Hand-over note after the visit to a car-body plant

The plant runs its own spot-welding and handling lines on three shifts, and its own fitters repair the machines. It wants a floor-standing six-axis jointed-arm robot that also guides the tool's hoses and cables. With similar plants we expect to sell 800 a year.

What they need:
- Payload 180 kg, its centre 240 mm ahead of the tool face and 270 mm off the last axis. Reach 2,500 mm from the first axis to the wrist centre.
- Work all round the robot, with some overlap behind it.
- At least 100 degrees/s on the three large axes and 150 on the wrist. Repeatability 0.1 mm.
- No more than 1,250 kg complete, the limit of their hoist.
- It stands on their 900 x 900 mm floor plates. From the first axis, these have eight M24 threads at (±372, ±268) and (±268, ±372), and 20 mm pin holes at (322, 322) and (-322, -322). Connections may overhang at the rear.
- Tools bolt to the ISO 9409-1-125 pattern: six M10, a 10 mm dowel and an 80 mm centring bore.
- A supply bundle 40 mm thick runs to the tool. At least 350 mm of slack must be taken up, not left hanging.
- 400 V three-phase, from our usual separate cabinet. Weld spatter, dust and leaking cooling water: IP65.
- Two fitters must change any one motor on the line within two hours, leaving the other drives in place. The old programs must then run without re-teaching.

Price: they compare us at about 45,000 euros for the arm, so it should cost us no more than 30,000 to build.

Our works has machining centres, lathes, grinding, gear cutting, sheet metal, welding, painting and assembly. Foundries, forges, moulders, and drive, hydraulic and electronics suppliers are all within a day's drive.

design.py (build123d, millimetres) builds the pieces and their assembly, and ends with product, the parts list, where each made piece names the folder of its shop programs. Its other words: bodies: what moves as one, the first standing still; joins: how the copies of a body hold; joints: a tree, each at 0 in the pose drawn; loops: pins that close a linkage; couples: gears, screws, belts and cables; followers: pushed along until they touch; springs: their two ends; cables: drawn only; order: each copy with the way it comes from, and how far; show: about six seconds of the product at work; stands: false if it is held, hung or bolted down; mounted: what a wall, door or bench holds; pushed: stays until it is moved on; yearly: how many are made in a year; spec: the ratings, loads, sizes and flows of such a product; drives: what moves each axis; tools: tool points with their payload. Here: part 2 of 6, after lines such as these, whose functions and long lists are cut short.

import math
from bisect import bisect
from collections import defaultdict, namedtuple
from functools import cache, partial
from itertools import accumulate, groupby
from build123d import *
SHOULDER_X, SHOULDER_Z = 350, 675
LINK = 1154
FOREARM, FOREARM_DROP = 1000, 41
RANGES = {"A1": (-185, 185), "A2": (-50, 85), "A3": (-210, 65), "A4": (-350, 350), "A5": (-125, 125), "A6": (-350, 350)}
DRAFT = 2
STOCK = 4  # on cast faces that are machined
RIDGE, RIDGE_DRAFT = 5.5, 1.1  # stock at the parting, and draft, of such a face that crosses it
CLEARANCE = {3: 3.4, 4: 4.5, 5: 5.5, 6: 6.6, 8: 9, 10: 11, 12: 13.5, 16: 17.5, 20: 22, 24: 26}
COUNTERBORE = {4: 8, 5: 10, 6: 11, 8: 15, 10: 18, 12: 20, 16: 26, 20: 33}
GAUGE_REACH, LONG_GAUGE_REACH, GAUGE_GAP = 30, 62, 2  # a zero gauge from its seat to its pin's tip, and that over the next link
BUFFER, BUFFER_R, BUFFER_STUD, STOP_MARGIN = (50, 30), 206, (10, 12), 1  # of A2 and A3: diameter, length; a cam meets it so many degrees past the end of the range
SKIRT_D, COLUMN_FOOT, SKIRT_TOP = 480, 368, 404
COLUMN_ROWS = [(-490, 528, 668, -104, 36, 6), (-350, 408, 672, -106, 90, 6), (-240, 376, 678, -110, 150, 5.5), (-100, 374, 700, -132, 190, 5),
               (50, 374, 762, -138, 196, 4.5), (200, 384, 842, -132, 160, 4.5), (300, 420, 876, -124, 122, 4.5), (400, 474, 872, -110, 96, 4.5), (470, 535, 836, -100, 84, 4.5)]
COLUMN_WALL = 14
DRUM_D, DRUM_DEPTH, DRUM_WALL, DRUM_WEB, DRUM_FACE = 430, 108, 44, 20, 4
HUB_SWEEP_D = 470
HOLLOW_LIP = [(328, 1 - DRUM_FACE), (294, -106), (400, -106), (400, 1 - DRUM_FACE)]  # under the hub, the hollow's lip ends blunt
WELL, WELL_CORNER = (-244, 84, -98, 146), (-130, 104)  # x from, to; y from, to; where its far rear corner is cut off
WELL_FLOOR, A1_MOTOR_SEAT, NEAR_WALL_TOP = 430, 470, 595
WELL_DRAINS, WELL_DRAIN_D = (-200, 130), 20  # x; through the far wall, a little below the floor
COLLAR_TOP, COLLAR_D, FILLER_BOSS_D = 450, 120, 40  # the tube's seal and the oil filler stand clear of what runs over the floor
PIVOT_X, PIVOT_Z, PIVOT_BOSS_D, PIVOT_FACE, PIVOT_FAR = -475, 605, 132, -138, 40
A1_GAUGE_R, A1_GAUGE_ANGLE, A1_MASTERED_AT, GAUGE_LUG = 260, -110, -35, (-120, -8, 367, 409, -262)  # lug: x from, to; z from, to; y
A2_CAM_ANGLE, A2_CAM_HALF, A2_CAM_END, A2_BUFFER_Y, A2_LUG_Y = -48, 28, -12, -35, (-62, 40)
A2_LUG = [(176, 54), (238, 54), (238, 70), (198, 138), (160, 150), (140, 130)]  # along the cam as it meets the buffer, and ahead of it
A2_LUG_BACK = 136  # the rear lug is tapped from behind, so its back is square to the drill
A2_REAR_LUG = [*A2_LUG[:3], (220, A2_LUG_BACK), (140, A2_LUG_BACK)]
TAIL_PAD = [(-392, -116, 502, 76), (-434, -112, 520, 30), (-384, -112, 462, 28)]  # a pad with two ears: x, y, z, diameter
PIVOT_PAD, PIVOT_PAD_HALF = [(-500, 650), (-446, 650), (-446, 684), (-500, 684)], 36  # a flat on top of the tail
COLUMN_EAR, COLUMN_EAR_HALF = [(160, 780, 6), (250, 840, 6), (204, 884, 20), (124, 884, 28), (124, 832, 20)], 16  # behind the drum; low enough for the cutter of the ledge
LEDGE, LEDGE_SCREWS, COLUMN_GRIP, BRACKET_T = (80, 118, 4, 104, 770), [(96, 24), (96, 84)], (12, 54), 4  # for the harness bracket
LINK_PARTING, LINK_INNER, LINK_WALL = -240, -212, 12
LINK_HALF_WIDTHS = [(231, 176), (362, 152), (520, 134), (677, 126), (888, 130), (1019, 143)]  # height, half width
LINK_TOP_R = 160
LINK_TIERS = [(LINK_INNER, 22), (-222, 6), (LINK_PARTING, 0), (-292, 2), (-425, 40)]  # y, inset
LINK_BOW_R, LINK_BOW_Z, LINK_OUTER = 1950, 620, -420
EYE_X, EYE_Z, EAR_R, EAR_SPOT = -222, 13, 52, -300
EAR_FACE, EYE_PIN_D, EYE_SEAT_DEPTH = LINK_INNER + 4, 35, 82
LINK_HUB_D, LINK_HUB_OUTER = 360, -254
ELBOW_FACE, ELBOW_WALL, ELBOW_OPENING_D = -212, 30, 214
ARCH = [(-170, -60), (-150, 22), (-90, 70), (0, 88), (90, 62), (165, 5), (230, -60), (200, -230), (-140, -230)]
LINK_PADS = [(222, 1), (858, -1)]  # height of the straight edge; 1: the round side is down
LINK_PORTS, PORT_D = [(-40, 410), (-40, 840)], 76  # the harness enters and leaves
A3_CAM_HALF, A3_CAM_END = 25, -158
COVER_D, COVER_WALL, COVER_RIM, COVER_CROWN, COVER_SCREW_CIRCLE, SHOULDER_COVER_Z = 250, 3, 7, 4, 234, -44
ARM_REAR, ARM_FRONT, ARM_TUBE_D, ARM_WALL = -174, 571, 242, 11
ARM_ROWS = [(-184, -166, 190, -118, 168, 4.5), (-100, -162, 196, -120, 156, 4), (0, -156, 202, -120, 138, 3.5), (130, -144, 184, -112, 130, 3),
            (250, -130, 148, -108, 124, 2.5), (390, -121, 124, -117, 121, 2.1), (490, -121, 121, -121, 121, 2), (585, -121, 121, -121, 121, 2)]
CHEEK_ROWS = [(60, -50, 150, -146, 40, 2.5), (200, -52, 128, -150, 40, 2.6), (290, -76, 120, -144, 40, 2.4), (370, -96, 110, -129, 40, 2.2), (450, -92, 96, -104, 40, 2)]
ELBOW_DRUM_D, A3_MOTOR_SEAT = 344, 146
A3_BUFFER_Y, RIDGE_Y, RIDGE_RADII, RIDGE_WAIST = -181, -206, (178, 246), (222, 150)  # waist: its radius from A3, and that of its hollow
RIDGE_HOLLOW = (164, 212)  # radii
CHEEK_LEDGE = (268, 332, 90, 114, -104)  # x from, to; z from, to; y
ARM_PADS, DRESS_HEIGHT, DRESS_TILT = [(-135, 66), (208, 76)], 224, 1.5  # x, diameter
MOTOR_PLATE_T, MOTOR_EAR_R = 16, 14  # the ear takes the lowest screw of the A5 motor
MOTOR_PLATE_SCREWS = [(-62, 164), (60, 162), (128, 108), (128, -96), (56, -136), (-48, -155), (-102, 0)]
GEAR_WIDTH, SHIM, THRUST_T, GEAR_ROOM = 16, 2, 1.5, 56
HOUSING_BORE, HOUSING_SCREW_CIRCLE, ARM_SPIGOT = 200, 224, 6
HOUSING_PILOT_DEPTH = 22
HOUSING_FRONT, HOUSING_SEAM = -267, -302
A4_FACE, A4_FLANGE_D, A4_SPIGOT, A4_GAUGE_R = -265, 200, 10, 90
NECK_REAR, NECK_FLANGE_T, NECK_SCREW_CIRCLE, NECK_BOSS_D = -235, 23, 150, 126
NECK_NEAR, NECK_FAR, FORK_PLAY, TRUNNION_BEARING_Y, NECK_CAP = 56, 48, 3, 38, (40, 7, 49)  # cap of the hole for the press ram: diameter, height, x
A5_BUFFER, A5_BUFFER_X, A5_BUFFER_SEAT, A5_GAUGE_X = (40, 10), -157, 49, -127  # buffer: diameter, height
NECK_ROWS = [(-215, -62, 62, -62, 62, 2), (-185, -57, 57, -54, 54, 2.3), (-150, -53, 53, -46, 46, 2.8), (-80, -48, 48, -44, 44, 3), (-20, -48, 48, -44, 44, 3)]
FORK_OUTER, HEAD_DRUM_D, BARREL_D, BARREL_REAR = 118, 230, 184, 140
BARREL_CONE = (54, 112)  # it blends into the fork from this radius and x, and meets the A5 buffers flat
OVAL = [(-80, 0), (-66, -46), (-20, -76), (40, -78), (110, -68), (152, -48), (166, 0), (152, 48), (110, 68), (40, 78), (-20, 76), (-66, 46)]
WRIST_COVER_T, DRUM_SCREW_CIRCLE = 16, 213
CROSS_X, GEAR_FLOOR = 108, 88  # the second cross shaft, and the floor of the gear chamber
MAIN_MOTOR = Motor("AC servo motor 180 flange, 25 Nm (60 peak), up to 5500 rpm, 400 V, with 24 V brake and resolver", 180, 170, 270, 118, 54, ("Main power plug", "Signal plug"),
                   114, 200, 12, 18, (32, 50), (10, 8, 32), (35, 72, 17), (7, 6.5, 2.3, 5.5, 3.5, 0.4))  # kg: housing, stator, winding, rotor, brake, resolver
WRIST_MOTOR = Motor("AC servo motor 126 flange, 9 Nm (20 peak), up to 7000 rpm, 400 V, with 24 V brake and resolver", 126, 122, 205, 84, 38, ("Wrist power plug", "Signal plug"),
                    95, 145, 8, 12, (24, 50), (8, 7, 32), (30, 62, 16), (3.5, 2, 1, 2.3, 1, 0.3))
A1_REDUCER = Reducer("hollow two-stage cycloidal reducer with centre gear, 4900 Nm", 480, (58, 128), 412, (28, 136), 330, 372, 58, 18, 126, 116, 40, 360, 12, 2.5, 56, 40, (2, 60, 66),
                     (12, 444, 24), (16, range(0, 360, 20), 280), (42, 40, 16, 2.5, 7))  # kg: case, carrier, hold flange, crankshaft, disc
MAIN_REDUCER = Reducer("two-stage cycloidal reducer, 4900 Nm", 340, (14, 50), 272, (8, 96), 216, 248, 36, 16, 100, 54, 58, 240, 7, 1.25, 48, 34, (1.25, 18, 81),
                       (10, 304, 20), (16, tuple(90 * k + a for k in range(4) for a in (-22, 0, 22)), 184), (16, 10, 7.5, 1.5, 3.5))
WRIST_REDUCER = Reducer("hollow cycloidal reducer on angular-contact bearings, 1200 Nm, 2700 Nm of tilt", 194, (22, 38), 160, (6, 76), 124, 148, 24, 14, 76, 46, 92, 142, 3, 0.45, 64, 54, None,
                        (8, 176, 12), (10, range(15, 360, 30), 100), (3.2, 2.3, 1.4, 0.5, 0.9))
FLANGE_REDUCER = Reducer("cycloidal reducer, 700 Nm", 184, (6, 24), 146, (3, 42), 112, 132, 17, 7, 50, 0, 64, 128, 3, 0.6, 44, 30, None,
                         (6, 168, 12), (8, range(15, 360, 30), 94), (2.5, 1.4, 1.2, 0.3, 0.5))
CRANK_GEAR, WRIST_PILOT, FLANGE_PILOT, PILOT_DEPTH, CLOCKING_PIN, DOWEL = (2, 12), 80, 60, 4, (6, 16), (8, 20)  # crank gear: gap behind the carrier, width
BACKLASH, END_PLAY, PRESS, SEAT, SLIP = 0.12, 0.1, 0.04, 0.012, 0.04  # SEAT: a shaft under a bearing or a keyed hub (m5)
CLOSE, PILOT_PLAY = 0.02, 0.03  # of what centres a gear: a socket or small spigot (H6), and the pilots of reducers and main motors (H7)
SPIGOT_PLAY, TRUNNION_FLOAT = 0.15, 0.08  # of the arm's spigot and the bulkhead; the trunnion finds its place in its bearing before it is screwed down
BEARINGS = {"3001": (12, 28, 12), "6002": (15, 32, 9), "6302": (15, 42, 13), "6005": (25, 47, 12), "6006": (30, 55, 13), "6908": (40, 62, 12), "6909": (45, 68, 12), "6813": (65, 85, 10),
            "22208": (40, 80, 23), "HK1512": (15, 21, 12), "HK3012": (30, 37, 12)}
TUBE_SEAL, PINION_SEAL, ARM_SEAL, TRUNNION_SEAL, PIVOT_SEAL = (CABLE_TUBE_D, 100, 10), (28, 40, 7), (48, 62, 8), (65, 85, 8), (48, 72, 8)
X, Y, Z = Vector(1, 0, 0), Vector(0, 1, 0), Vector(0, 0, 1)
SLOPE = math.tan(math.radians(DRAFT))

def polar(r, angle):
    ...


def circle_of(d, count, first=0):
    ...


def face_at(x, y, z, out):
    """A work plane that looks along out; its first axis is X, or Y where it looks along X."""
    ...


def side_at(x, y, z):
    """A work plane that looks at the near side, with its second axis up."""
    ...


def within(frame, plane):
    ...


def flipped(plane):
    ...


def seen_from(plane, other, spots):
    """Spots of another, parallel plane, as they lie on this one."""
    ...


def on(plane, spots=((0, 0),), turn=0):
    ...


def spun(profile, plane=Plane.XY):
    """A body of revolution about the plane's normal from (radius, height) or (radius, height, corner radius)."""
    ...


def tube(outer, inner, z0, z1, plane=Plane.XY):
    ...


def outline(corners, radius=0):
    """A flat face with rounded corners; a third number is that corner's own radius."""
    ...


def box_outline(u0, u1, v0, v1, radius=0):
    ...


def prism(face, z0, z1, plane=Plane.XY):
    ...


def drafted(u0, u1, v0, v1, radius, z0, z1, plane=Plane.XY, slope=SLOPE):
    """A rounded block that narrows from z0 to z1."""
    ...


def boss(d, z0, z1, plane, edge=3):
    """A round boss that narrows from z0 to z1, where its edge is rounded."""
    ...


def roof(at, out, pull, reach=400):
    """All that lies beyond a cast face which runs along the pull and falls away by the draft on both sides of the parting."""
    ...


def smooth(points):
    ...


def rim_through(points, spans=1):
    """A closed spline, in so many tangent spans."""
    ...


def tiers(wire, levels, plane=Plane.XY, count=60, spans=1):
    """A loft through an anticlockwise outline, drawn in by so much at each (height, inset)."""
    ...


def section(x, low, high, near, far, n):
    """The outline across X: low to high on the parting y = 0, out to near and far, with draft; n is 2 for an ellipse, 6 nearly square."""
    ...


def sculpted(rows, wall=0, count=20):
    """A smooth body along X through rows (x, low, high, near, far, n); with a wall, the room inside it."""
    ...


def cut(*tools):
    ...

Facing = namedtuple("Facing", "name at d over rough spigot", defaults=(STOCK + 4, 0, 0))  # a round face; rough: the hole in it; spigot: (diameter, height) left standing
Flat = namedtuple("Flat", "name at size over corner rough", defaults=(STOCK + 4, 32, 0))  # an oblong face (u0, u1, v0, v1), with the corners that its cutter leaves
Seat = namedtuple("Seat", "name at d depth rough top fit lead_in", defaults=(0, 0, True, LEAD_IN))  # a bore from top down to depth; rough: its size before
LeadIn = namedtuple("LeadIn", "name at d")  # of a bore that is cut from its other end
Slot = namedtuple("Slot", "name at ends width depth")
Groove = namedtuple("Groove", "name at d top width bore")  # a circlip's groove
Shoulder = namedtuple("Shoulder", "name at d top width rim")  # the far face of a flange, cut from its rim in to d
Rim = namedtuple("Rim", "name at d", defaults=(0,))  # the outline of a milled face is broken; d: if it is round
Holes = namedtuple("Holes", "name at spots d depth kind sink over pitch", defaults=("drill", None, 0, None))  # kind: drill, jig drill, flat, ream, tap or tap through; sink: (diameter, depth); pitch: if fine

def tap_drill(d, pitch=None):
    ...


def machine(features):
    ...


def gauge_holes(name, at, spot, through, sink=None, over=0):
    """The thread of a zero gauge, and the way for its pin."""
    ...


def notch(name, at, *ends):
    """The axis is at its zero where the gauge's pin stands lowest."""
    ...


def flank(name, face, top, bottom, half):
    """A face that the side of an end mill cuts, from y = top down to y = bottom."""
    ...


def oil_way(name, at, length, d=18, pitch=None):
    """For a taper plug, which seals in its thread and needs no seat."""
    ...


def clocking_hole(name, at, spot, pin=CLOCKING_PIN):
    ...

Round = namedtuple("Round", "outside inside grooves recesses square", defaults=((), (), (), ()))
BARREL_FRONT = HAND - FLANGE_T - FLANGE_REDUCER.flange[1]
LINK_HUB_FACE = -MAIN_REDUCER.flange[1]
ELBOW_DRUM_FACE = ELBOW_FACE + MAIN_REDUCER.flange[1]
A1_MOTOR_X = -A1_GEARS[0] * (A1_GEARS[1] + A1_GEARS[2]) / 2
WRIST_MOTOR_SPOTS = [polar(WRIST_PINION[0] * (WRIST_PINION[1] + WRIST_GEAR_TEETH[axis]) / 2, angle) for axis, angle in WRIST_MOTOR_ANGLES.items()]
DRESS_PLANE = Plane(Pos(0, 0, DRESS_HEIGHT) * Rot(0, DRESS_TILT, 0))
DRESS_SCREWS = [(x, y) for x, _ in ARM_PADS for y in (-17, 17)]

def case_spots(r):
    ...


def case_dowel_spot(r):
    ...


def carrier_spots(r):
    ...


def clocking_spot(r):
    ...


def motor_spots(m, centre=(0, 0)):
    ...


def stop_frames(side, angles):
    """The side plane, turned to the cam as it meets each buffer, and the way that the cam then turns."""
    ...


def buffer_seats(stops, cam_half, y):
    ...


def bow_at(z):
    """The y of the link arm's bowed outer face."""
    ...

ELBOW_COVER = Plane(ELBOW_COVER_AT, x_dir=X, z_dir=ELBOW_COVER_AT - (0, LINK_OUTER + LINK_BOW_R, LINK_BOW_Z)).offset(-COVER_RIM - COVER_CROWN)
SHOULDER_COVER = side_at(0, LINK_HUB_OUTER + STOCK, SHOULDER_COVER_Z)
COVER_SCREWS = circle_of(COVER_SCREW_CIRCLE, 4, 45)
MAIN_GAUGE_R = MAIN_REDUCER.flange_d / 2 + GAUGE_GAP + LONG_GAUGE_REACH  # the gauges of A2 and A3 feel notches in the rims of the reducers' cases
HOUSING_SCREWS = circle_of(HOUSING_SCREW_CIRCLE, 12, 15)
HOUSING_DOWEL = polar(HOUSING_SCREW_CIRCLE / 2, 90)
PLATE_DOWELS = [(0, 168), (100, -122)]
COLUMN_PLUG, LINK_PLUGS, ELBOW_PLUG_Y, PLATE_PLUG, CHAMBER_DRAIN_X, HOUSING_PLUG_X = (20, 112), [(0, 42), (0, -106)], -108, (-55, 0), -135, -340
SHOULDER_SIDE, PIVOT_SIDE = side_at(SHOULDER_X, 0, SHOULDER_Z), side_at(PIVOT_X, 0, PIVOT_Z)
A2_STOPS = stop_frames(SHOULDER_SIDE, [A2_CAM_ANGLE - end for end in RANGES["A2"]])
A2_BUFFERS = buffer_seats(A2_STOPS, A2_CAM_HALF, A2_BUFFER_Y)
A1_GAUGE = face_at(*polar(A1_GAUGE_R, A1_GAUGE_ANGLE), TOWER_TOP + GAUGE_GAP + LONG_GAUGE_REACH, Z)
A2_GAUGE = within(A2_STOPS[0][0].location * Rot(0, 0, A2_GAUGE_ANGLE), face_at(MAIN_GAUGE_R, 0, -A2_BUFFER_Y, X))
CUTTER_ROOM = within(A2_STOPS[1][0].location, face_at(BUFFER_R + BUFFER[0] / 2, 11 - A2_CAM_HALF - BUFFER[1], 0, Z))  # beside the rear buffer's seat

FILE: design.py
def lug(corners, radius, y0, y1):
    """A drafted lug from a side outline, from y0 out to y1."""
    face = Plane.XZ.offset(-y0).location * outline(corners, radius)
    return Solid.extrude_taper(face, Y * (y1 - y0), DRAFT)


@cache
def column_skin():
    with BuildPart() as part:
        add(sculpted(COLUMN_ROWS))
        add(spun([(0, -PIVOT_FAR - STOCK), (PIVOT_BOSS_D / 2 + 4, -PIVOT_FAR - STOCK, 8), (PIVOT_BOSS_D / 2 + 7, 0), (PIVOT_BOSS_D / 2, 108, 12), (40, 118), (38, -PIVOT_FACE + STOCK), (0, -PIVOT_FACE + STOCK)], PIVOT_SIDE))
        add(lug([(94, 464), (179, 394), (270, 408), (282, 464)], 12, 0, -200))  # transport lug
        add([boss(d, 70, -y, side_at(x, 0, z)) for x, y, z, d in TAIL_PAD])
        # the near side is lowered for the counterbalance and hollowed for the link arm's hub
        cut(drafted(-150, 600, NEAR_WALL_TOP - 8, 1000, 60, 220, DRUM_FACE - 2, Plane.XZ))
        cut(boss(HUB_SWEEP_D + 16, 220, DRUM_FACE - 1, SHOULDER_SIDE, 6), boss(72, 220, DRUM_FACE - 1, CUTTER_ROOM, 6))
        cut(prism(outline(HOLLOW_LIP), SKIRT_TOP, SHOULDER_Z - DRUM_D / 2 - 4))
        add(spun([(0, DRUM_FACE), (DRUM_D / 2 - 1, DRUM_FACE), (DRUM_D / 2, 0), (DRUM_D / 2 - 6, -DRUM_DEPTH, 26), (0, -DRUM_DEPTH)], SHOULDER_SIDE))
        add(spun([(0, COLUMN_FOOT - 14), (SKIRT_D / 2, COLUMN_FOOT - 14), (SKIRT_D / 2, SKIRT_TOP, 12), (120, SKIRT_TOP + 32), (0, SKIRT_TOP + 38)]) - roof((0, 0, COLUMN_FOOT - RIDGE), -Z, Y))
        # the lugs of the A2 buffers, and of the A1 zero gauge
        for (frame, way), shape in zip(A2_STOPS, (A2_LUG, A2_REAR_LUG)):
            corners = [frame.from_local_coords((u, way * v)) for u, v in shape]
            add([lug([(p.X, p.Z) for p in corners], 6, 0, y) for y in A2_LUG_Y])
        add([lug(corners, 3, 0, side * half) for corners, half in ((PIVOT_PAD, PIVOT_PAD_HALF), (COLUMN_EAR, COLUMN_EAR_HALF)) for side in (1, -1)])
        x0, x1, z0, z1, y = GAUGE_LUG
        add(lug([(x0, (z0 + z1) / 2), (x0 + 16, z0), (x1, z0), (x1, z1), (x0 + 16, z1)], 10, -190, y))
        # the motor's recess, on the far side
        cut(spun([(0, -260), (DRUM_D / 2 - 22, -260), (DRUM_D / 2 - 30, -DRUM_WEB, 12), (136, -DRUM_WEB, 6), (132, -DRUM_WALL - STOCK), (0, -DRUM_WALL - STOCK)], SHOULDER_SIDE))
    return part.part


def pivot_opening():
    return spun([(0, 40), (17, 40), (17, -PIVOT_FACE), (16, 30 - PIVOT_FACE), (0, 30 - PIVOT_FACE)], PIVOT_SIDE)


@cache
def column_room():
    """The motor well, and the hollow of the body that opens into it"""
    half, (x0, x1, y0, y1) = MAIN_MOTOR.flange / 2, WELL
    with BuildPart() as part:
        add(sculpted(COLUMN_ROWS, COLUMN_WALL + 2) & prism(box_outline(PIVOT_X + 10, 250, -300, 300), WELL_FLOOR, 1000))
        cut(tube(HUB_SWEEP_D + 16 + 2 * COLUMN_WALL, 0, -10, 300, SHOULDER_SIDE), tube(DRUM_D - 20, 0, -300, 0, SHOULDER_SIDE))
        cut(prism(box_outline(-165, 600, NEAR_WALL_TOP - COLUMN_WALL - 4, 1000, 76), -COLUMN_WALL, 220, Plane.XZ))
        cut(*[tube(110, 0, -24, 80, side_at(seat.origin.X, 0, seat.origin.Z)) for seat in A2_BUFFERS], tube(72 + 2 * COLUMN_WALL, 0, -10, 300, CUTTER_ROOM))
        cut(tube(76, 0, 56, 140, PIVOT_SIDE), tube(76, 0, -80, -16, PIVOT_SIDE))
        add(spun([(0, -16), (50, -16, 8), (50, 56, 8), (0, 56)], PIVOT_SIDE))
        add(pivot_opening())
        add(prism(outline([(x0, y0), (x1, y0), (x1, y1), (WELL_CORNER[0], y1), (x0, WELL_CORNER[1])], 30), WELL_FLOOR, 850))
        cut(prism(box_outline(A1_MOTOR_X - half, A1_MOTOR_X + half - 4, -half, half, 16), WELL_FLOOR - 10, A1_MOTOR_SEAT + STOCK))
        cut(boss(COLLAR_D, WELL_FLOOR - 10, COLLAR_TOP + STOCK, Plane.XY), Pos(*COLUMN_PLUG) * boss(FILLER_BOSS_D, WELL_FLOOR - 10, COLLAR_TOP + STOCK, Plane.XY))
        cut(prism(box_outline(LEDGE[0], LEDGE[1] + 24, *LEDGE[2:4], 8), LEDGE[4] - 34, 860))
    return part.part


def gear_chamber():
    with BuildPart() as part:
        add(spun([(0, COLUMN_FOOT - 60), (199, COLUMN_FOOT - 60), (199, 387, 3), (162, 388), (160, 406, 4), (43, 406), (43, COLLAR_TOP + 10), (0, COLLAR_TOP + 10)]))
        add(Pos(A1_MOTOR_X, 0) * spun([(0, 400), (30, 400), (53, 420), (53, A1_MOTOR_SEAT + 14), (0, A1_MOTOR_SEAT + 14)]))
        add(prism(box_outline(A1_MOTOR_X - 6, A1_MOTOR_X + 68, -72, 72, 14), 400, A1_MOTOR_SEAT - 32))  # the motor's seat is cored out from below
    return part.part


def column_cuts():
    r, m = MAIN_REDUCER, MAIN_MOTOR
    foot, seat, collar = face_at(0, 0, COLUMN_FOOT, -Z), face_at(A1_MOTOR_X, 0, A1_MOTOR_SEAT, Z), Plane.XY.offset(COLLAR_TOP)
    near, far = SHOULDER_SIDE.offset(DRUM_FACE), face_at(SHOULDER_X, DRUM_WALL, SHOULDER_Z, Y)
    pivot, pivot_far = PIVOT_SIDE.offset(-PIVOT_FACE), face_at(PIVOT_X, PIVOT_FAR, PIVOT_Z, Y)
    half, through = m.flange / 2 + 6, A2_LUG_BACK - A2_CAM_HALF - BUFFER[1]
    return [Facing("foot", foot, SKIRT_D + 10, rough=390),
            Seat("A1 reducer pilot", foot, A1_REDUCER.body_d + PILOT_PLAY, 9, 398),
            Holes("A1 case screws", foot, case_spots(A1_REDUCER), 12, 23, "tap"),
            Flat("A1 motor seat", seat, (-half - 4, half, -half, half), rough=106),
            Seat("top of the collar", Plane.XY.offset(A1_MOTOR_SEAT), COLLAR_D + 2, A1_MOTOR_SEAT - COLLAR_TOP, 80, 0, False),
            Seat("A1 motor pilot", seat, m.pilot + PILOT_PLAY, 6, 106),
            Holes("A1 motor screws", seat, motor_spots(m), m.screw, 22, "tap"),
            Seat("cable tube seal", collar, *TUBE_SEAL[1:], 86),
            Holes("A1 oil filler", collar, [COLUMN_PLUG], 18, 14, "tap", (FILLER_BOSS_D + 2, 0), STOCK + 1),
            Holes("A1 oil filler, way for the oil", collar, [COLUMN_PLUG], tap_drill(18), COLLAR_TOP - 404),
            Flat("ledge", Plane.XY.offset(LEDGE[4]), (LEDGE[0] - 22, LEDGE[1], LEDGE[2] - 2, LEDGE[3] + 2), 44, 10),
            Holes("harness bracket screws", Plane.XY.offset(LEDGE[4]), LEDGE_SCREWS, 8, 15, "tap"),
            Seat("A2 reducer pilot", near, r.carrier_d + PILOT_PLAY, DRUM_FACE),
            Seat("A2 motor pilot, in line with the reducer's", near, m.pilot + PILOT_PLAY, DRUM_FACE + DRUM_WALL + STOCK + 1, 0, DRUM_FACE, lead_in=0),
            *[flank("A2 buffer seat", face, A2_LUG_Y[0], -DRUM_FACE - 2, BUFFER[0] / 2 + 1) for face in A2_BUFFERS],
            flank("seat of the A2 zero gauge", A2_GAUGE, A2_LUG_Y[0], A2_BUFFER_Y + 12, 9),
            flank("seat of the A1 zero gauge", A1_GAUGE, GAUGE_LUG[4], A1_GAUGE.origin.Y + 12, 9),
            Facing("pivot boss", pivot, 84),
            Seat("pivot pin", pivot, 40, 70, 34),
            Facing("A2 motor seat", far, 272, rough=m.pilot - 2),
            LeadIn("lead-in of the A2 motor pilot", far, m.pilot + PILOT_PLAY),
            Holes("A2 carrier screws", far, carrier_spots(r), CLEARANCE[16], DRUM_WALL + 2, "drill", (COUNTERBORE[16], 17)),
            Holes("A2 motor screws", far, motor_spots(m), m.screw, 22, "tap"),
            Holes("pivot screw", pivot_far, [(0, 0)], CLEARANCE[12], 26, "drill", (26, 0.5), STOCK + 2),
            *[Holes("drain of the well", face_at(x, y, WELL_FLOOR + WELL_DRAIN_D / 2 - 2, Y), [(0, 0)], WELL_DRAIN_D, y - 130) for x, y in zip(WELL_DRAINS, (170, 200))],
            *gauge_holes("A1 zero gauge", A1_GAUGE, (0, 0), A1_GAUGE.origin.Z - GAUGE_LUG[2]),
            *gauge_holes("A2 zero gauge", A2_GAUGE, (0, 0), LONG_GAUGE_REACH - 6),
            Holes("front A2 buffer", A2_BUFFERS[0], [(0, 0)], BUFFER_STUD[0], BUFFER_STUD[1] + 2, "tap"),
            Holes("rear A2 buffer, from behind", flipped(A2_BUFFERS[1]).offset(through), [(0, 0)], BUFFER_STUD[0], through + 1, "tap through")]


def make_column():
    with BuildPart() as part:
        add(column_skin())
        cut(column_room())
        cut(gear_chamber())
        machine(column_cuts())
    return part.part


# ================================================================ link arm
LINK_HUB_SEAT, A3_GAUGE = face_at(0, LINK_HUB_FACE, 0, Y), face_at(0, A3_BUFFER_Y, LINK - MAIN_GAUGE_R, -Z)


def link_outline():
    flank = [(half, z) for z, half in LINK_HALF_WIDTHS]
    top = [(x, LINK + z) for x, z in (polar(LINK_TOP_R, a) for a in range(0, 181, 20))]
    ear = [(EYE_X + x, EYE_Z + z) for x, z in (polar(EAR_R, a) for a in range(150, 271, 30))]
    return smooth([(0, -168), (112, -134), (186, -84), (203, 10), (194, 126), *flank, *top, *[(-x, z) for x, z in flank[::-1]], (-208, 130), *ear, (-162, -60), (-106, -130)])


def link_bow(inset=0):
    return Plane((0, LINK_OUTER + LINK_BOW_R, LINK_BOW_Z), x_dir=Y, z_dir=X).location * Solid.make_sphere(LINK_BOW_R - inset)


def link_hub(inset=0, end=LINK_HUB_FACE + STOCK):
    """The hub, which rises into the beam on its inner side; the steeper it rises, the more its hollow is drawn in, to keep the wall."""
    r, rims = LINK_HUB_D / 2 - inset, []
    for y, top, s, steep in ((-228, 380, 0.5, 3), (-180, 262, 2.2, 1.6), (-120, 200, 4.4, 1), (end, 173, 7, 1)):
        tall = top - steep * inset - (r - s)
        points = [Vector(u, y, v + tall * max(v / (r - s), 0) ** 3) for u, v in circle_of(2 * (r - s), 24, 270)]
        rims.append(rim_through(points, 8))
    return Solid.make_loft(rims)


def link_pad(z, way):
    return Plane((0, bow_at(z) - 1, z), x_dir=X * way, z_dir=-Y)


@cache
def link_skin():
    hub, r = side_at(0, LINK_PARTING, 0), LINK_HUB_D / 2
    with BuildPart() as part:
        add(tiers(link_outline(), [(-y, inset) for y, inset in LINK_TIERS], Plane.XZ, 150) & link_bow())
        cut(tiers(smooth(ARCH[::-1]), [(-LINK_HUB_OUTER - 6, 2), (430, -22)], Plane.XZ))
        add(spun([(0, -20), (r + 1, -20), (r + 2, 0), (r + 1, LINK_PARTING - LINK_HUB_OUTER, 8), (0, LINK_PARTING - LINK_HUB_OUTER)], hub))
        add(link_hub())
        # the stop cams of A2 and A3, the elbow's boss and the two pads
        cam, lean = Plane(hub.location * Rot(0, 0, A2_CAM_ANGLE)), math.tan(math.radians(RIDGE_DRAFT))
        half = A2_CAM_HALF + lean * (A2_BUFFER_Y - LINK_PARTING)
        outer, inner = (drafted(150, 228, -half, half, 10, 0, z, cam, lean) for z in (12, LINK_PARTING - A2_CAM_END))
        add(outer + inner - boss(2 * r + 12, -LINK_HUB_FACE, STOCK - 2, LINK_HUB_SEAT, 1))
        add(drafted(-A3_CAM_HALF - 1, A3_CAM_HALF + 1, -MAIN_GAUGE_R - 6, -r - 2, 6, 6, LINK_INNER - A3_CAM_END, side_at(0, LINK_INNER, LINK)))
        add(boss(252, 6, -PILOT_DEPTH, side_at(0, LINK_INNER, LINK), 2))
        add(boss(54, 6, -STOCK - 4, side_at(EYE_X, LINK_INNER, EYE_Z), 2))
        for z, way in LINK_PADS:
            add(Solid.extrude_taper(link_pad(z, way).offset(-30).location * outline([(-68, 0, 6), (-68, -60, 48), (68, -60, 48), (68, 0, 6)]), -Y * (30 + STOCK), DRAFT))
        cut(tiers(Wire.make_circle(COVER_D / 2 + 0.5), [(0, 0), (16, -5.5)], ELBOW_COVER))
    return part.part


def eye_hole():
    return spun([(0, 180), (10.5, 180), (12, -LINK_PARTING), (9.5, 345), (0, 345)], side_at(EYE_X, 0, EYE_Z))


def link_openings():
    """Under the two covers, and for the harness"""
    r, floor = ELBOW_OPENING_D / 2, ELBOW_WALL + STOCK - ELBOW_FACE
    return [spun([(0, floor), (r + 3, floor), (r, 400), (0, 400)], side_at(0, 0, LINK)), boss(206, 220, 290, side_at(0, 0, SHOULDER_COVER_Z)),
            *[boss(PORT_D + 3, 250, 180, side_at(x, 0, z)) for x, z in LINK_PORTS]]


@cache
def link_room():
    """The hollow of the beam and the hub, with its openings"""
    wall, back = LINK_WALL, MAIN_REDUCER.length + sum(CRANK_GEAR) + 14
    with BuildPart() as part:
        add(tiers(link_outline(), [(-LINK_INNER + wall, wall + 10), (240, wall + 1), (292, wall + 2), (410, wall + 37)], Plane.XZ, 150) & link_bow(wall))
        cut(prism(outline([(-400, -300), (400, -300), (400, 112), (-166, 112), (-184, 46), (-400, 46)]), 0, 500, Plane.XZ))
        cut(tube(310, 0, -10, ELBOW_WALL - ELBOW_FACE + STOCK - 200, side_at(0, -200, LINK)), tube(320, 0, -10, 60, ELBOW_COVER))
        cut(*[place * tube(24, 0, -19, 0) for place in on(ELBOW_COVER, COVER_SCREWS)])
        cut(*[prism(box_outline(-26, 26, -46, -10, 8), -34, 0, link_pad(z, way)) for z, way in LINK_PADS])
        cut(prism(box_outline(-48, 48, -MAIN_GAUGE_R - 18, -100, 24), 0, 2 * wall, side_at(0, LINK_INNER, LINK)))  # the wall is doubled under the A3 cam
        add(link_hub(wall + 4) - spun([(0, 0), (400, 0), (400, back - 14), (134, back - 14, 4), (131, back + 14, 8), (0, back + 14)], Plane.XZ))
        add(tube(300, 0, 200, 234, Plane.XZ))
        add(link_openings())
    return part.part


def reducer_pocket(at, top):
    """The cored pocket for a main reducer, from its case's seat at the plane."""
    r = MAIN_REDUCER
    body, back = r.body[1] - r.flange[1] + 3, r.length + sum(CRANK_GEAR) - r.flange[1] + top
    return spun([(0, 40), (r.body_d / 2 - STOCK - 2, 40), (r.body_d / 2 - STOCK, 0), (r.body_d / 2 - STOCK, -body + STOCK), (119, -body + STOCK), (118, -back, 3), (0, -back)], at)


def reducer_seat(at, axis):
    r = MAIN_REDUCER
    return [Facing(f"{axis} case seat", at, LINK_HUB_D + 4, rough=r.body_d - 2 * STOCK),
            Seat(f"{axis} reducer pilot", at, r.body_d + PILOT_PLAY, r.body[1] - r.flange[1] + 3, 236),
            Holes(f"{axis} case screws", at, case_spots(r), 10, 23, "tap"),
            clocking_hole(f"{axis} case dowel", at, case_dowel_spot(r), DOWEL)]


def link_cuts():
    r = MAIN_REDUCER
    elbow, inside = face_at(0, ELBOW_FACE + PILOT_DEPTH, LINK, Y), side_at(0, ELBOW_FACE - ELBOW_WALL, LINK)
    ear, spot = face_at(EYE_X, EAR_FACE, EYE_Z, Y), side_at(EYE_X, EAR_SPOT, EYE_Z)
    return [*reducer_seat(LINK_HUB_SEAT, "A2"),
            Seat("A3 reducer pilot", elbow, r.carrier_d + PILOT_PLAY, PILOT_DEPTH),
            Holes("A3 carrier screws", elbow.offset(-PILOT_DEPTH), carrier_spots(r), CLEARANCE[16], ELBOW_WALL + STOCK + 2),
            Facing("ear", ear, 56),
            Seat("eye pin", ear, EYE_PIN_D, EYE_SEAT_DEPTH, 20),
            flank("seat of the A3 zero gauge", A3_GAUGE, A3_CAM_END, A3_BUFFER_Y - 12, A3_CAM_HALF),
            Holes("screw of the eye pin", spot, [(0, 0)], 25, EAR_FACE - EYE_SEAT_DEPTH - EAR_SPOT + 1, "flat", (44, 0), 28),
            Holes("seats of the A3 carrier screws", inside, seen_from(inside, elbow, carrier_spots(r)), COUNTERBORE[16], 0, "flat", None, STOCK + 1),
            Seat("shoulder cover", SHOULDER_COVER.offset(STOCK), COVER_D + 2, STOCK, 204, 0, False),
            Holes("shoulder cover screws", SHOULDER_COVER, COVER_SCREWS, 5, 11, "tap"),
            Holes("A2 oil filler and drain", side_at(0, -142, 0), LINK_PLUGS, 18, 17, "tap through", (28, 1)),
            *[Flat("pad", link_pad(z, way), (-78, 78, -70, 0), STOCK + 4, 10) for z, way in LINK_PADS],
            *[Holes("pad holes", link_pad(z, way), [(-12, -26), (12, -26)], 8, 14, "tap") for z, way in LINK_PADS],
            *[Rim("edge of the pad", link_pad(z, way)) for z, way in LINK_PADS],
            Holes("elbow cover screws", ELBOW_COVER, COVER_SCREWS, 5, 11, "tap"),
            *gauge_holes("A3 zero gauge", A3_GAUGE, (0, 0), LONG_GAUGE_REACH - 6)]


def make_link_arm():
    with BuildPart() as part:
        add(link_skin())
        cut(link_room())
        cut(reducer_pocket(LINK_HUB_SEAT, 14), eye_hole())
        machine(link_cuts())
    return part.part


# ================================================================ arm
ELBOW_SIDE = side_at(0, 0, FOREARM_DROP)
ELBOW_SEAT = ELBOW_SIDE.offset(-ELBOW_DRUM_FACE)
ARM_REAR_FACE = face_at(ARM_REAR, 0, 0, -X)
A3_BEARING_Y, A3_SEAL_AT = -82, 23  # the outer face of the pinion's bearing, and the seal's back behind it
A3_STOPS = stop_frames(ELBOW_SIDE, [end - 90 for end in RANGES["A3"]])
A3_BUFFERS = buffer_seats(A3_STOPS, A3_CAM_HALF, A3_BUFFER_Y)
RIDGE_ANGLE = sum(RANGES["A3"]) / 2 + 90
ELBOW_PLUGS = [face_at(0, ELBOW_PLUG_Y, FOREARM_DROP + side * ELBOW_DRUM_D / 2, Z * side) for side in (1, -1)]
CHAMBER_DRAIN = face_at(CHAMBER_DRAIN_X, WRIST_MOTOR_SPOTS[1][0], -158, -Z)


def ridge_outline(radii=RIDGE_RADII, inset=0):
    """It runs round the elbow from one A3 buffer to the other."""
    end = A3_CAM_HALF + BUFFER[1] - STOCK + SLOPE * RIDGE_Y + inset
    with BuildSketch(mode=Mode.PRIVATE) as sketch:
        Circle(radii[1])
        Circle(radii[0], mode=Mode.SUBTRACT)
        for frame, way in A3_STOPS:
            add(ELBOW_SIDE.location.inverse() * frame.location * box_outline(0, 300, *sorted((way * end, way * 300))), mode=Mode.INTERSECT)
        fillet(sketch.vertices(), 10)
    return sketch.sketch.face()


@cache
def arm_skin():
    r, m = ELBOW_DRUM_D / 2, MAIN_MOTOR.flange / 2 + 6
    with BuildPart() as part:
        add(sculpted(ARM_ROWS))
        add(sculpted(CHEEK_ROWS, count=12))
        add(spun([(0, 0), (r + 4, 0), (r, -ELBOW_DRUM_FACE + STOCK), (0, -ELBOW_DRUM_FACE + STOCK)], ELBOW_SIDE))
        add(spun([(0, 0), (r + 4, 0), (r - 24, -30), (0, -30)], ELBOW_SIDE))
        add(drafted(-m, m, -m, m, 20, -40, -A3_MOTOR_SEAT - STOCK, ELBOW_SIDE))
        add(boss(176, -A3_MOTOR_SEAT, -ARM_ROWS[0][4] - 2, ELBOW_SIDE, 1))  # it stands on this ring until the motor's seat is milled
        for x, d in ARM_PADS:
            top = DRESS_HEIGHT - x * math.tan(math.radians(DRESS_TILT)) + STOCK
            add(Pos(x, 0, 0) * spun([(0, 100), (d / 2 + 3, 100), (d / 2, top + 6), (0, top + 6)]) - roof((x, 0, top + 2), Z, Y))
        add(drafted(*CHEEK_LEDGE[:4], 6, 40, -CHEEK_LEDGE[4], Plane.XZ))
        # the ridge that carries the A3 buffers, its web to the drum, and the fin under the elbow
        hollow = ELBOW_SIDE.location * Pos(*polar(sum(RIDGE_WAIST), RIDGE_ANGLE)) * boss(2 * RIDGE_WAIST[1], 10 - RIDGE_Y, -10, Plane.XY)
        add(Solid.extrude_taper(ELBOW_SIDE.location * ridge_outline(), Y * RIDGE_Y, DRAFT) - hollow)
        add(Solid.extrude_taper(ELBOW_SIDE.location * ridge_outline((r - 30, r + 28), 2), Y * (ELBOW_DRUM_FACE + 3), DRAFT))
        add([lug([(-5, -140), (2, -216), (150, -128)], 6, 0, y) for y in (18, -18)])
        cut(tube(300, 0, ARM_FRONT + ARM_SPIGOT + STOCK, 700, Plane.YZ), roof((ARM_REAR - RIDGE, 0, 0), -X, Y))
    return part.part


def arm_openings():
    """To the wrist, to the A3 motor, and the rough gear chamber"""
    chamber = spun([(0, 20), (71, 20), (71, STOCK - GEAR_ROOM), (26, STOCK - GEAR_ROOM), (26, -GEAR_ROOM - 40), (0, -GEAR_ROOM - 40)], ARM_REAR_FACE)
    pinions = [place * tube(60, 0, -GEAR_ROOM - 8, 20) for place in on(ARM_REAR_FACE, from_behind(WRIST_MOTOR_SPOTS))]
    return [tube(180, 0, ARM_FRONT - 60, ARM_FRONT + 30, Plane.YZ), boss(MAIN_MOTOR.pilot - STOCK, -80, -A3_MOTOR_SEAT - 54, ELBOW_SIDE), chamber.fuse(*pinions)]

@cache
def arm_room():
    """The hollow of the arm with its openings"""
    with BuildPart() as part:
        add(sculpted(ARM_ROWS, ARM_WALL) & prism(box_outline(ARM_REAR + 26, ARM_FRONT - 30, -300, 300), -300, 300))
        add(sculpted(CHEEK_ROWS, ARM_WALL + 2, 12) & prism(box_outline(100, 400, -300, 300), -300, 300))
        # metal stays round the gear chamber, the reducer, the pinion's bearing, under the motor and the ridge, and round the drain
        cut(tube(174, 0, -GEAR_ROOM - 12, 0, ARM_REAR_FACE), tube(92, 0, -GEAR_ROOM - 26, 0, ARM_REAR_FACE))
        cut(*[place * tube(90, 0, -GEAR_ROOM - 22, 0) for place in on(ARM_REAR_FACE, from_behind(WRIST_MOTOR_SPOTS))])
        cut(spun([(0, 54), (29, 54), (32, 82), (150, 82), (166, 126), (166, 200), (0, 200)], ELBOW_SIDE), prism(box_outline(-88, 88, -88, 88, 16), -200, 32 - A3_MOTOR_SEAT, ELBOW_SIDE))
        cut(prism(box_outline(-116, 116, -116, 116, 16), -200, ARM_WALL - A3_MOTOR_SEAT, ELBOW_SIDE))
        cut(prism(ridge_outline((140, RIDGE_RADII[1]), -24), 116, 200, ELBOW_SIDE), tube(40, 0, -50, 10, CHAMBER_DRAIN))
        add([Pos(x, 0, 0) * boss(d - 24, 140, DRESS_HEIGHT - 34, Plane.XY, 8) for x, d in ARM_PADS])
        add(spun([(0, 40), (13, 40), (13, 62), (17, 62), (17, 73), (20, 73), (20, 100), (0, 100)], ELBOW_SIDE))  # the rough bores of the pinion's seal and bearing
        add(prism(ridge_outline(RIDGE_HOLLOW, ARM_WALL + 4), 40, -ELBOW_DRUM_FACE - ARM_WALL - 3, ELBOW_SIDE))
        add(arm_openings())
    return part.part


def from_behind(spots):
    return [(y, -z) for y, z in spots]


def arm_cuts():
    m, front, far = MAIN_MOTOR, face_at(ARM_FRONT, 0, 0, X), face_at(0, A3_MOTOR_SEAT, FOREARM_DROP, Y)
    wall = ELBOW_SIDE.offset(-ELBOW_FACE - MAIN_REDUCER.length - sum(CRANK_GEAR) - 4)
    to_bearing = wall.origin.Y - A3_BEARING_Y
    half = m.flange / 2 + 14
    return [*reducer_seat(ELBOW_SEAT, "A3"),
            Seat("A3 pinion bearing", wall, BEARINGS["6005"][1], BEARINGS["6005"][2] - to_bearing),
            Seat("A3 pinion seal", wall, PINION_SEAL[1], A3_SEAL_AT - to_bearing, 0, BEARINGS["6005"][2] - to_bearing),
            Seat("way for the pinion", wall, 32, 30 - to_bearing, 0, A3_SEAL_AT - to_bearing, False),
            Groove("circlip groove", wall, 49.5, -to_bearing - 1.85, 1.85, BEARINGS["6005"][1]),
            *[flank("A3 buffer seat", face, RIDGE_Y, A3_BUFFER_Y + BUFFER[0] / 2 + 1, BUFFER[0] / 2 + 3) for face in A3_BUFFERS],
            Flat("A3 motor seat", far, (-half, half, -half, half), 26, 10),
            Seat("A3 motor pilot", far, m.pilot + PILOT_PLAY, 6, m.pilot - 2 * STOCK),
            Holes("A3 motor screws", far, motor_spots(m), m.screw, 20, "tap"),
            Facing("wrist flange", front, ARM_TUBE_D + 10, ARM_SPIGOT + STOCK + 1, 180, (HOUSING_BORE - SPIGOT_PLAY, ARM_SPIGOT)),
            Holes("wrist screws", front, HOUSING_SCREWS, 10, 21, "tap"),
            Holes("wrist dowel", front, [HOUSING_DOWEL], 8, 12, "ream"),
            Flat("motor plate seat", ARM_REAR_FACE, (-132, 182, -232, 180)),
            Seat("gear chamber", ARM_REAR_FACE, 150, GEAR_ROOM, 52, 0, False),
            *[Seat("pinion chamber", Plane(place), 68, GEAR_ROOM + 12, 0, 0, False) for place in on(ARM_REAR_FACE, from_behind(WRIST_MOTOR_SPOTS))],
            Seat("outer shaft bearing", ARM_REAR_FACE, BEARINGS["6909"][1], GEAR_ROOM + BEARINGS["6909"][2], 52, GEAR_ROOM),
            Seat("outer shaft seal", ARM_REAR_FACE, 62, GEAR_ROOM + 22, 52, GEAR_ROOM + BEARINGS["6909"][2]),
            Holes("motor plate screws", ARM_REAR_FACE, from_behind(MOTOR_PLATE_SCREWS), 8, 17, "tap"),
            Holes("motor plate dowels", ARM_REAR_FACE, from_behind(PLATE_DOWELS), 8, 12, "ream"),
            *[Slot("pad", Plane(DRESS_PLANE.from_local_coords((x, d / 2 + 4, 11)), DRESS_PLANE.x_dir, Y), [(-d / 2 - 6, 0), (d / 2 + 6, 0)], 22, d + 8) for x, d in ARM_PADS],
            Rim("edge of the A3 case seat", ELBOW_SEAT), Rim("edge of the wrist flange", front, ARM_TUBE_D), Rim("edge of the motor plate seat", ARM_REAR_FACE),
            Holes("dress plate screws", DRESS_PLANE, DRESS_SCREWS, 10, 20, "tap"),
            *[Holes("A3 buffer", face, [(0, 0)], BUFFER_STUD[0], BUFFER_STUD[1] + 2, "tap") for face in A3_BUFFERS],
            *[hole for name, face in zip(("A3 oil filler", "A3 drain"), ELBOW_PLUGS) for hole in oil_way(name, face, 56)],
            *oil_way("drain of the gear chamber", CHAMBER_DRAIN, 48)]


def make_arm():
    with BuildPart() as part:
        add(arm_skin())
        cut(arm_room())
        cut(reducer_pocket(ELBOW_SEAT, 4))
        machine(arm_cuts())
    return part.part


@cache
def motor_plate_skin():
    rim = section(0, *ARM_ROWS[0][1:])
    rim = smooth([(p.Y, p.Z) for p in (rim.position_at(k / 40) for k in range(40))])
    corner = motor_spots(WRIST_MOTOR, WRIST_MOTOR_SPOTS[1])[2]
    ear = Pos(*corner) * spun([(0, -STOCK), (MOTOR_EAR_R - 1, -STOCK), (MOTOR_EAR_R, MOTOR_PLATE_T + STOCK), (0, MOTOR_PLATE_T + STOCK)])
    return tiers(rim, [(-STOCK, 1), (MOTOR_PLATE_T + STOCK, 0)], spans=12) + ear


def motor_plate_cuts():
    """The plate lies on its motor side, with the arm on top."""
    m, back, front = WRIST_MOTOR, face_at(0, 0, 0, -Z), Plane.XY.offset(MOTOR_PLATE_T)
    d, outer, width = BEARINGS["6002"]
    return [Flat("arm side", front, (-132, 182, -180, 204)),
            Seat("inner shaft bearing", front, outer, width),
            Seat("relief", front, outer - 6, width + 2, 0, width, False),
            *[Seat("motor pilot", Plane(place), m.pilot + SLIP, MOTOR_PLATE_T + 1) for place in on(front, WRIST_MOTOR_SPOTS)],
            Holes("plate screws", front, MOTOR_PLATE_SCREWS, CLEARANCE[8], MOTOR_PLATE_T + 1),
            Holes("dowels", front, PLATE_DOWELS, 8, MOTOR_PLATE_T + 0.3, "ream"),
            Flat("motor side", back, (-132, 182, -204, 180)),
            Rim("edge of the arm side", front), Rim("edge of the motor side", back),
            Holes("oil filler", front, [PLATE_PLUG], 18, MOTOR_PLATE_T + 0.5, "tap through"),
            Holes("motor screws", front, [spot for centre in WRIST_MOTOR_SPOTS for spot in motor_spots(m, centre)], m.screw, MOTOR_PLATE_T + 0.5, "tap through")]


def make_motor_plate():
    with BuildPart() as part:
        add(motor_plate_skin())
        machine(motor_plate_cuts())
    return part.part


# ================================================================ wrist castings
HOUSING_REAR = ARM_FRONT - FOREARM
HOUSING_WALL = A4_FACE - WRIST_REDUCER.flange[0]  # the seat of the A4 case


@cache
def housing_skin():
    r = ARM_TUBE_D / 2
    with BuildPart() as part:
        add(tube(2 * r, 0, HOUSING_REAR - 10, HOUSING_FRONT + STOCK, Plane.YZ))
        cut(roof((HOUSING_REAR - RIDGE, 0, 0), -X, Y), spun([(r - 1.5, HOUSING_SEAM), (r + 1.5, HOUSING_SEAM - 3), (r + 1.5, HOUSING_SEAM + 3)], Plane.YZ))
        add(spun([(0, r - 10), (20, r - 10), (18, r + 6), (0, r + 7)], face_at(HOUSING_PLUG_X, 0, 0, -Z)))
    return part.part


def housing_room():
    r = HOUSING_BORE / 2
    return spun([(0, HOUSING_REAR - 50), (r - STOCK, HOUSING_REAR - 50), (r - STOCK, HOUSING_REAR + 30), (r + 1, HOUSING_REAR + 36), (r + 1, HOUSING_WALL - STOCK),
                 (WRIST_REDUCER.body_d / 2 - STOCK, HOUSING_WALL - STOCK), (WRIST_REDUCER.body_d / 2 - STOCK, HOUSING_FRONT + 20), (0, HOUSING_FRONT + 20)], Plane.YZ)


def housing_cuts():
    r = WRIST_REDUCER
    rear, wall, front = face_at(HOUSING_REAR, 0, 0, -X), face_at(HOUSING_WALL, 0, 0, -X), face_at(HOUSING_FRONT, 0, 0, X)
    half = (HOUSING_FRONT - HOUSING_REAR) / 2 + 2
    return [Facing("arm side", rear, ARM_TUBE_D + 10, rough=HOUSING_BORE - 2 * STOCK),
            Seat("pilot", rear, HOUSING_BORE, HOUSING_PILOT_DEPTH, HOUSING_BORE - 2 * STOCK),
            Seat("way for the reducer", rear, r.flange_d + 2, 36, HOUSING_BORE - 2 * STOCK, HOUSING_PILOT_DEPTH, False),
            Facing("A4 case seat", wall, r.flange_d + 1.5, rough=r.body_d - 2 * STOCK),
            Seat("A4 reducer pilot", wall, r.body_d + PILOT_PLAY, HOUSING_FRONT - HOUSING_WALL + 1, r.body_d - 2 * STOCK),
            Holes("wrist screws, rear half", rear, HOUSING_SCREWS, CLEARANCE[10], half),
            Holes("dowel", rear, from_behind([HOUSING_DOWEL]), 8, 12, "ream"),
            Facing("front", front, ARM_TUBE_D + 10, rough=r.body_d - 2 * STOCK),
            Holes("A4 case screws", front, case_spots(r), 8, HOUSING_FRONT - HOUSING_WALL + 1, "tap through"),
            Holes("wrist screws, front half", front, HOUSING_SCREWS, CLEARANCE[10], half),
            notch("A4 zero", front, (A4_GAUGE_R - 4, 0), (A4_GAUGE_R + 4, 0)),
            Holes("oil plug", face_at(HOUSING_PLUG_X, 0, -ARM_TUBE_D / 2 - 2, -Z), [(0, 0)], 18, 26, "tap through", (28, 3), 6)]


def make_wrist_housing():
    with BuildPart() as part:
        add(housing_skin())
        cut(housing_room())
        machine(housing_cuts())
    return part.part


NECK_BEARINGS, NECK_FLOAT = (-216, -69), 1  # rear faces of the wrist tube's bearings; the front one floats in its seat
NECK_CORE_D, NECK_THROAT_D = 58, 48  # the way that the front bearing goes in by, and its seat as cast
NECK_SCREWS, NECK_DOWEL = circle_of(NECK_SCREW_CIRCLE, 16, 11.25), (-NECK_SCREW_CIRCLE / 2, 0)
A4_CLAMPS = circle_of(2 * A4_GAUGE_R, 4, 45)  # they hold the A4 flange on the mill
A5_BUFFER_SEATS = [face_at(A5_BUFFER_X, 0, side * A5_BUFFER_SEAT, Z * side) for side in (1, -1)]
A4_FLANGE = Round([(A4_FLANGE_D, NECK_REAR - A4_FACE), (WRIST_PILOT - SLIP, A4_SPIGOT)], [(WRIST_PILOT + SLIP, PILOT_DEPTH + 1), (56, NECK_REAR - A4_FACE + A4_SPIGOT - PILOT_DEPTH - 1)],
                  [(WRIST_PILOT - 4.8, NECK_REAR - A4_FACE + 3, 4)])


def a4_flange_cuts():
    r, rear, front = WRIST_REDUCER, face_at(0, 0, 0, -Z), Plane.XY.offset(NECK_REAR - A4_FACE)
    return [Holes("clamping holes", front, A4_CLAMPS, CLEARANCE[6], NECK_REAR - A4_FACE + 0.5),
            Holes("carrier screws", rear, carrier_spots(r), 10, 18, "tap"),
            clocking_hole("carrier dowel", rear, clocking_spot(r)),
            Holes("neck screws", front, NECK_SCREWS, 10, 20, "tap"),
            clocking_hole("neck dowel", front, NECK_DOWEL),
            *gauge_holes("A4 zero gauge", front, (A4_GAUGE_R, 0), NECK_REAR - A4_FACE + 0.5)]


def make_a4_flange():
    return plain(A4_FLANGE, a4_flange_cuts())


@cache
def neck_skin():
    r, front = A4_FLANGE_D / 2 - 3, NECK_REAR + NECK_FLANGE_T
    with BuildPart() as part:
        add(sculpted(NECK_ROWS, count=12))
        add(spun([(0, NECK_REAR - 10), (r, NECK_REAR - 10), (r, NECK_REAR + 4, 6), (86, front + 3), (40, front + 9), (0, front + 11)], Plane.YZ) - roof((NECK_REAR - RIDGE, 0, 0), -X, Y))
        add(spun([(0, -NECK_FAR - STOCK), (NECK_BOSS_D / 2 - 2, -NECK_FAR - STOCK), (NECK_BOSS_D / 2, 0), (NECK_BOSS_D / 2 - 2, NECK_NEAR + STOCK), (0, NECK_NEAR + STOCK)], Plane.XZ))
        add(boss(28, 34, NECK_FAR + STOCK, face_at(A5_GAUGE_X, 0, 0, Y), 2))
    return part.part


def neck_room():
    way, throat = NECK_CORE_D / 2, NECK_THROAT_D / 2
    with BuildPart() as part:
        add(spun([(0, NECK_REAR - 50), (way, NECK_REAR - 50), (way, -77), (throat, -72), (throat, -43), (37, -42), (37, -1), (0, -1)], Plane.YZ))
        add(spun([(0, -NECK_FAR - 30), (35, -NECK_FAR - 30), (37.8, 0), (34.8, NECK_NEAR + 30), (0, NECK_NEAR + 30)], Plane.XZ))
    return part.part


def neck_cuts():
    r, (cap, _, cap_x) = WRIST_REDUCER, NECK_CAP
    rear, nose, near, far = face_at(NECK_REAR, 0, 0, -X), face_at(NECK_BOSS_D / 2, 0, 0, X), side_at(0, -NECK_NEAR, 0), face_at(0, NECK_FAR, 0, Y)
    first, second = (x - NECK_REAR for x in NECK_BEARINGS)
    return [Facing("flange", rear, A4_FLANGE_D + 4, rough=NECK_CORE_D),
            Seat("A4 pilot", rear, WRIST_PILOT, A4_SPIGOT + 1, NECK_CORE_D),
            Seat("rear bearing", rear, BEARINGS["6908"][1], first + BEARINGS["6908"][2], NECK_CORE_D, A4_SPIGOT + 1),
            Groove("circlip groove", rear, 65, first - 2.15, 2.15, BEARINGS["6908"][1]),
            Seat("front bearing", rear, BEARINGS["6006"][1], second + BEARINGS["6006"][2] + NECK_FLOAT, NECK_THROAT_D, second - 8, lead_in=0),  # the cored cone leads the bearing in
            Shoulder("seat of the flange screws", rear, NECK_SCREW_CIRCLE - 20, NECK_FLANGE_T, 8, A4_FLANGE_D),
            Holes("flange screws", rear, NECK_SCREWS, CLEARANCE[10], NECK_FLANGE_T + 0.5),
            clocking_hole("flange dowel", rear, NECK_DOWEL),
            Slot("room for the A4 zero gauge", rear, [(A4_GAUGE_R, 0), (A4_GAUGE_R + 10, 0)], 22, NECK_FLANGE_T + 1),
            Facing("A5 side", far, NECK_BOSS_D + 4, rough=70),
            Seat("lead-in of the A5 pilot", far, WRIST_PILOT + CLOSE, 1, 70),
            Holes("A5 carrier screws", far, carrier_spots(r), 10, 18, "tap"),
            clocking_hole("A5 carrier dowel", far, clocking_spot(r)),
            Holes("pad of the A5 zero", far, [(A5_GAUGE_X, 0)], 32, 0, "flat", None, STOCK + 1),
            notch("A5 zero", far, (A5_GAUGE_X - 5, 0), (A5_GAUGE_X + 5, 0)),
            Facing("trunnion side", near, NECK_BOSS_D + 4, rough=70),
            Seat("trunnion bearing and seal", near, BEARINGS["6813"][1], NECK_NEAR - TRUNNION_BEARING_Y, 70),
            Seat("A5 pilot, in line with the bearing", near, WRIST_PILOT + CLOSE, NECK_NEAR + NECK_FAR + 1, 70, NECK_NEAR - TRUNNION_BEARING_Y, lead_in=0),
            Seat("cap", nose, cap, NECK_BOSS_D / 2 - cap_x, lead_in=0),  # the cap's rubber edge leads it in
            Holes("way for the press ram", nose, [(0, 0)], cap - 2, NECK_BOSS_D / 2 - 30, "flat"),
            *[Holes("A5 buffer", seat, [(0, 0)], 8, 10, "tap", (A5_BUFFER[0] + 2, 0), 8) for seat in A5_BUFFER_SEATS]]


def make_neck():
    with BuildPart() as part:
        add(neck_skin())
        cut(neck_room())
        machine(neck_cuts())
    return part.part


FORK_NEAR, FORK_FAR = NECK_NEAR + FORK_PLAY, NECK_FAR + FORK_PLAY
DRUM_SEAT = NECK_FAR + WRIST_REDUCER.flange[0]
DRUM_SCREWS = circle_of(DRUM_SCREW_CIRCLE, 8, 22.5)
A5_GAUGE = face_at(A5_GAUGE_X, NECK_FAR + GAUGE_GAP + GAUGE_REACH, 0, Y)
IDLER_SEAT, TRUNNION_SEAT_D = (15, 22), 70
HEAD_PLUG, A6_PLUG_AT, SIDE_PLUG_AT = (10, 1), (148, 60), (-6, -103, 76)  # thread; x and angle; x, y and z
A6_PLUGS = [within(Rot(A6_PLUG_AT[1] + turn, 0, 0), face_at(A6_PLUG_AT[0], BARREL_D / 2 - 1, 0, Y)) for turn in (0, 180)]
SIDE_PLUGS = [face_at(*SIDE_PLUG_AT[:2], side * SIDE_PLUG_AT[2], Z * side) for side in (1, -1)]


@cache
def head_skin():
    r, near, far = HEAD_DRUM_D / 2, -FORK_NEAR, FORK_FAR
    drum = smooth([*[polar(r, a) for a in range(55, 306, 25)], (108, -76), (142, -52), (156, 0), (142, 52), (108, 76)])
    with BuildPart() as part:
        add(tiers(drum, [(-40, -1), (-FORK_OUTER - 10, 0)], Plane.XZ))
        add(tiers(smooth(OVAL), [(40, -3), (FORK_OUTER + 10, 0)], Plane.XZ))
        cut(*[roof(side * (FORK_OUTER + RIDGE), side, Z) for side in (Y, -Y)])
        add([drafted(A5_GAUGE_X - 13, 8 - r, far - 10, A5_GAUGE.origin.Y + STOCK, 5, 0, z) for z in (13, -13)])
        cut(prism(outline([(0, near), (200, near - 7), (200, far + 7), (0, far), (-200, far + 7), (-200, near - 7)]), -200, 200, Plane((0, 0, 0), x_dir=Z, z_dir=-X)))
        add(prism(outline([(55, 0, 31), (BARREL_REAR + 2, -68), (BARREL_REAR + 2, 68)]), -far - 9, 9 - near, Plane.XZ))
        add(spun([(0, BARREL_CONE[1] - 2), BARREL_CONE, (BARREL_D / 2, BARREL_REAR, 5), (BARREL_D / 2, BARREL_FRONT + 10), (0, BARREL_FRONT + 10)], Plane.YZ))
        cut(roof((BARREL_FRONT + RIDGE, 0, 0), X, Z))
    return part.part


def head_room():
    """The cored drum, gear chamber and barrel"""
    bore, floor = WRIST_REDUCER.body_d / 2 - STOCK, GEAR_FLOOR + STOCK
    with BuildPart() as part:
        add(spun([(0, -160), (95, -160), (95, -DRUM_SEAT - STOCK), (bore, -DRUM_SEAT - STOCK), (bore, -44), (31, -16), (31, floor), (44, floor), (44, 160), (0, 160)], Plane.XZ))
        add(Pos(CROSS_X / 2, 0) * tube(56, 0, floor, 160, Plane.XZ))
        add(Pos(CROSS_X, 0) * spun([(0, -20), (22, -20, 6), (22, floor), (34, floor), (34, 160), (0, 160)], Plane.XZ))
        bore, floor = FLANGE_REDUCER.body_d / 2 - STOCK, BARREL_FRONT - 24
        add(spun([(0, CROSS_X), (18, CROSS_X), (18, floor), (bore, floor), (bore, BARREL_FRONT + 60), (0, BARREL_FRONT + 60)], Plane.YZ))
    return part.part
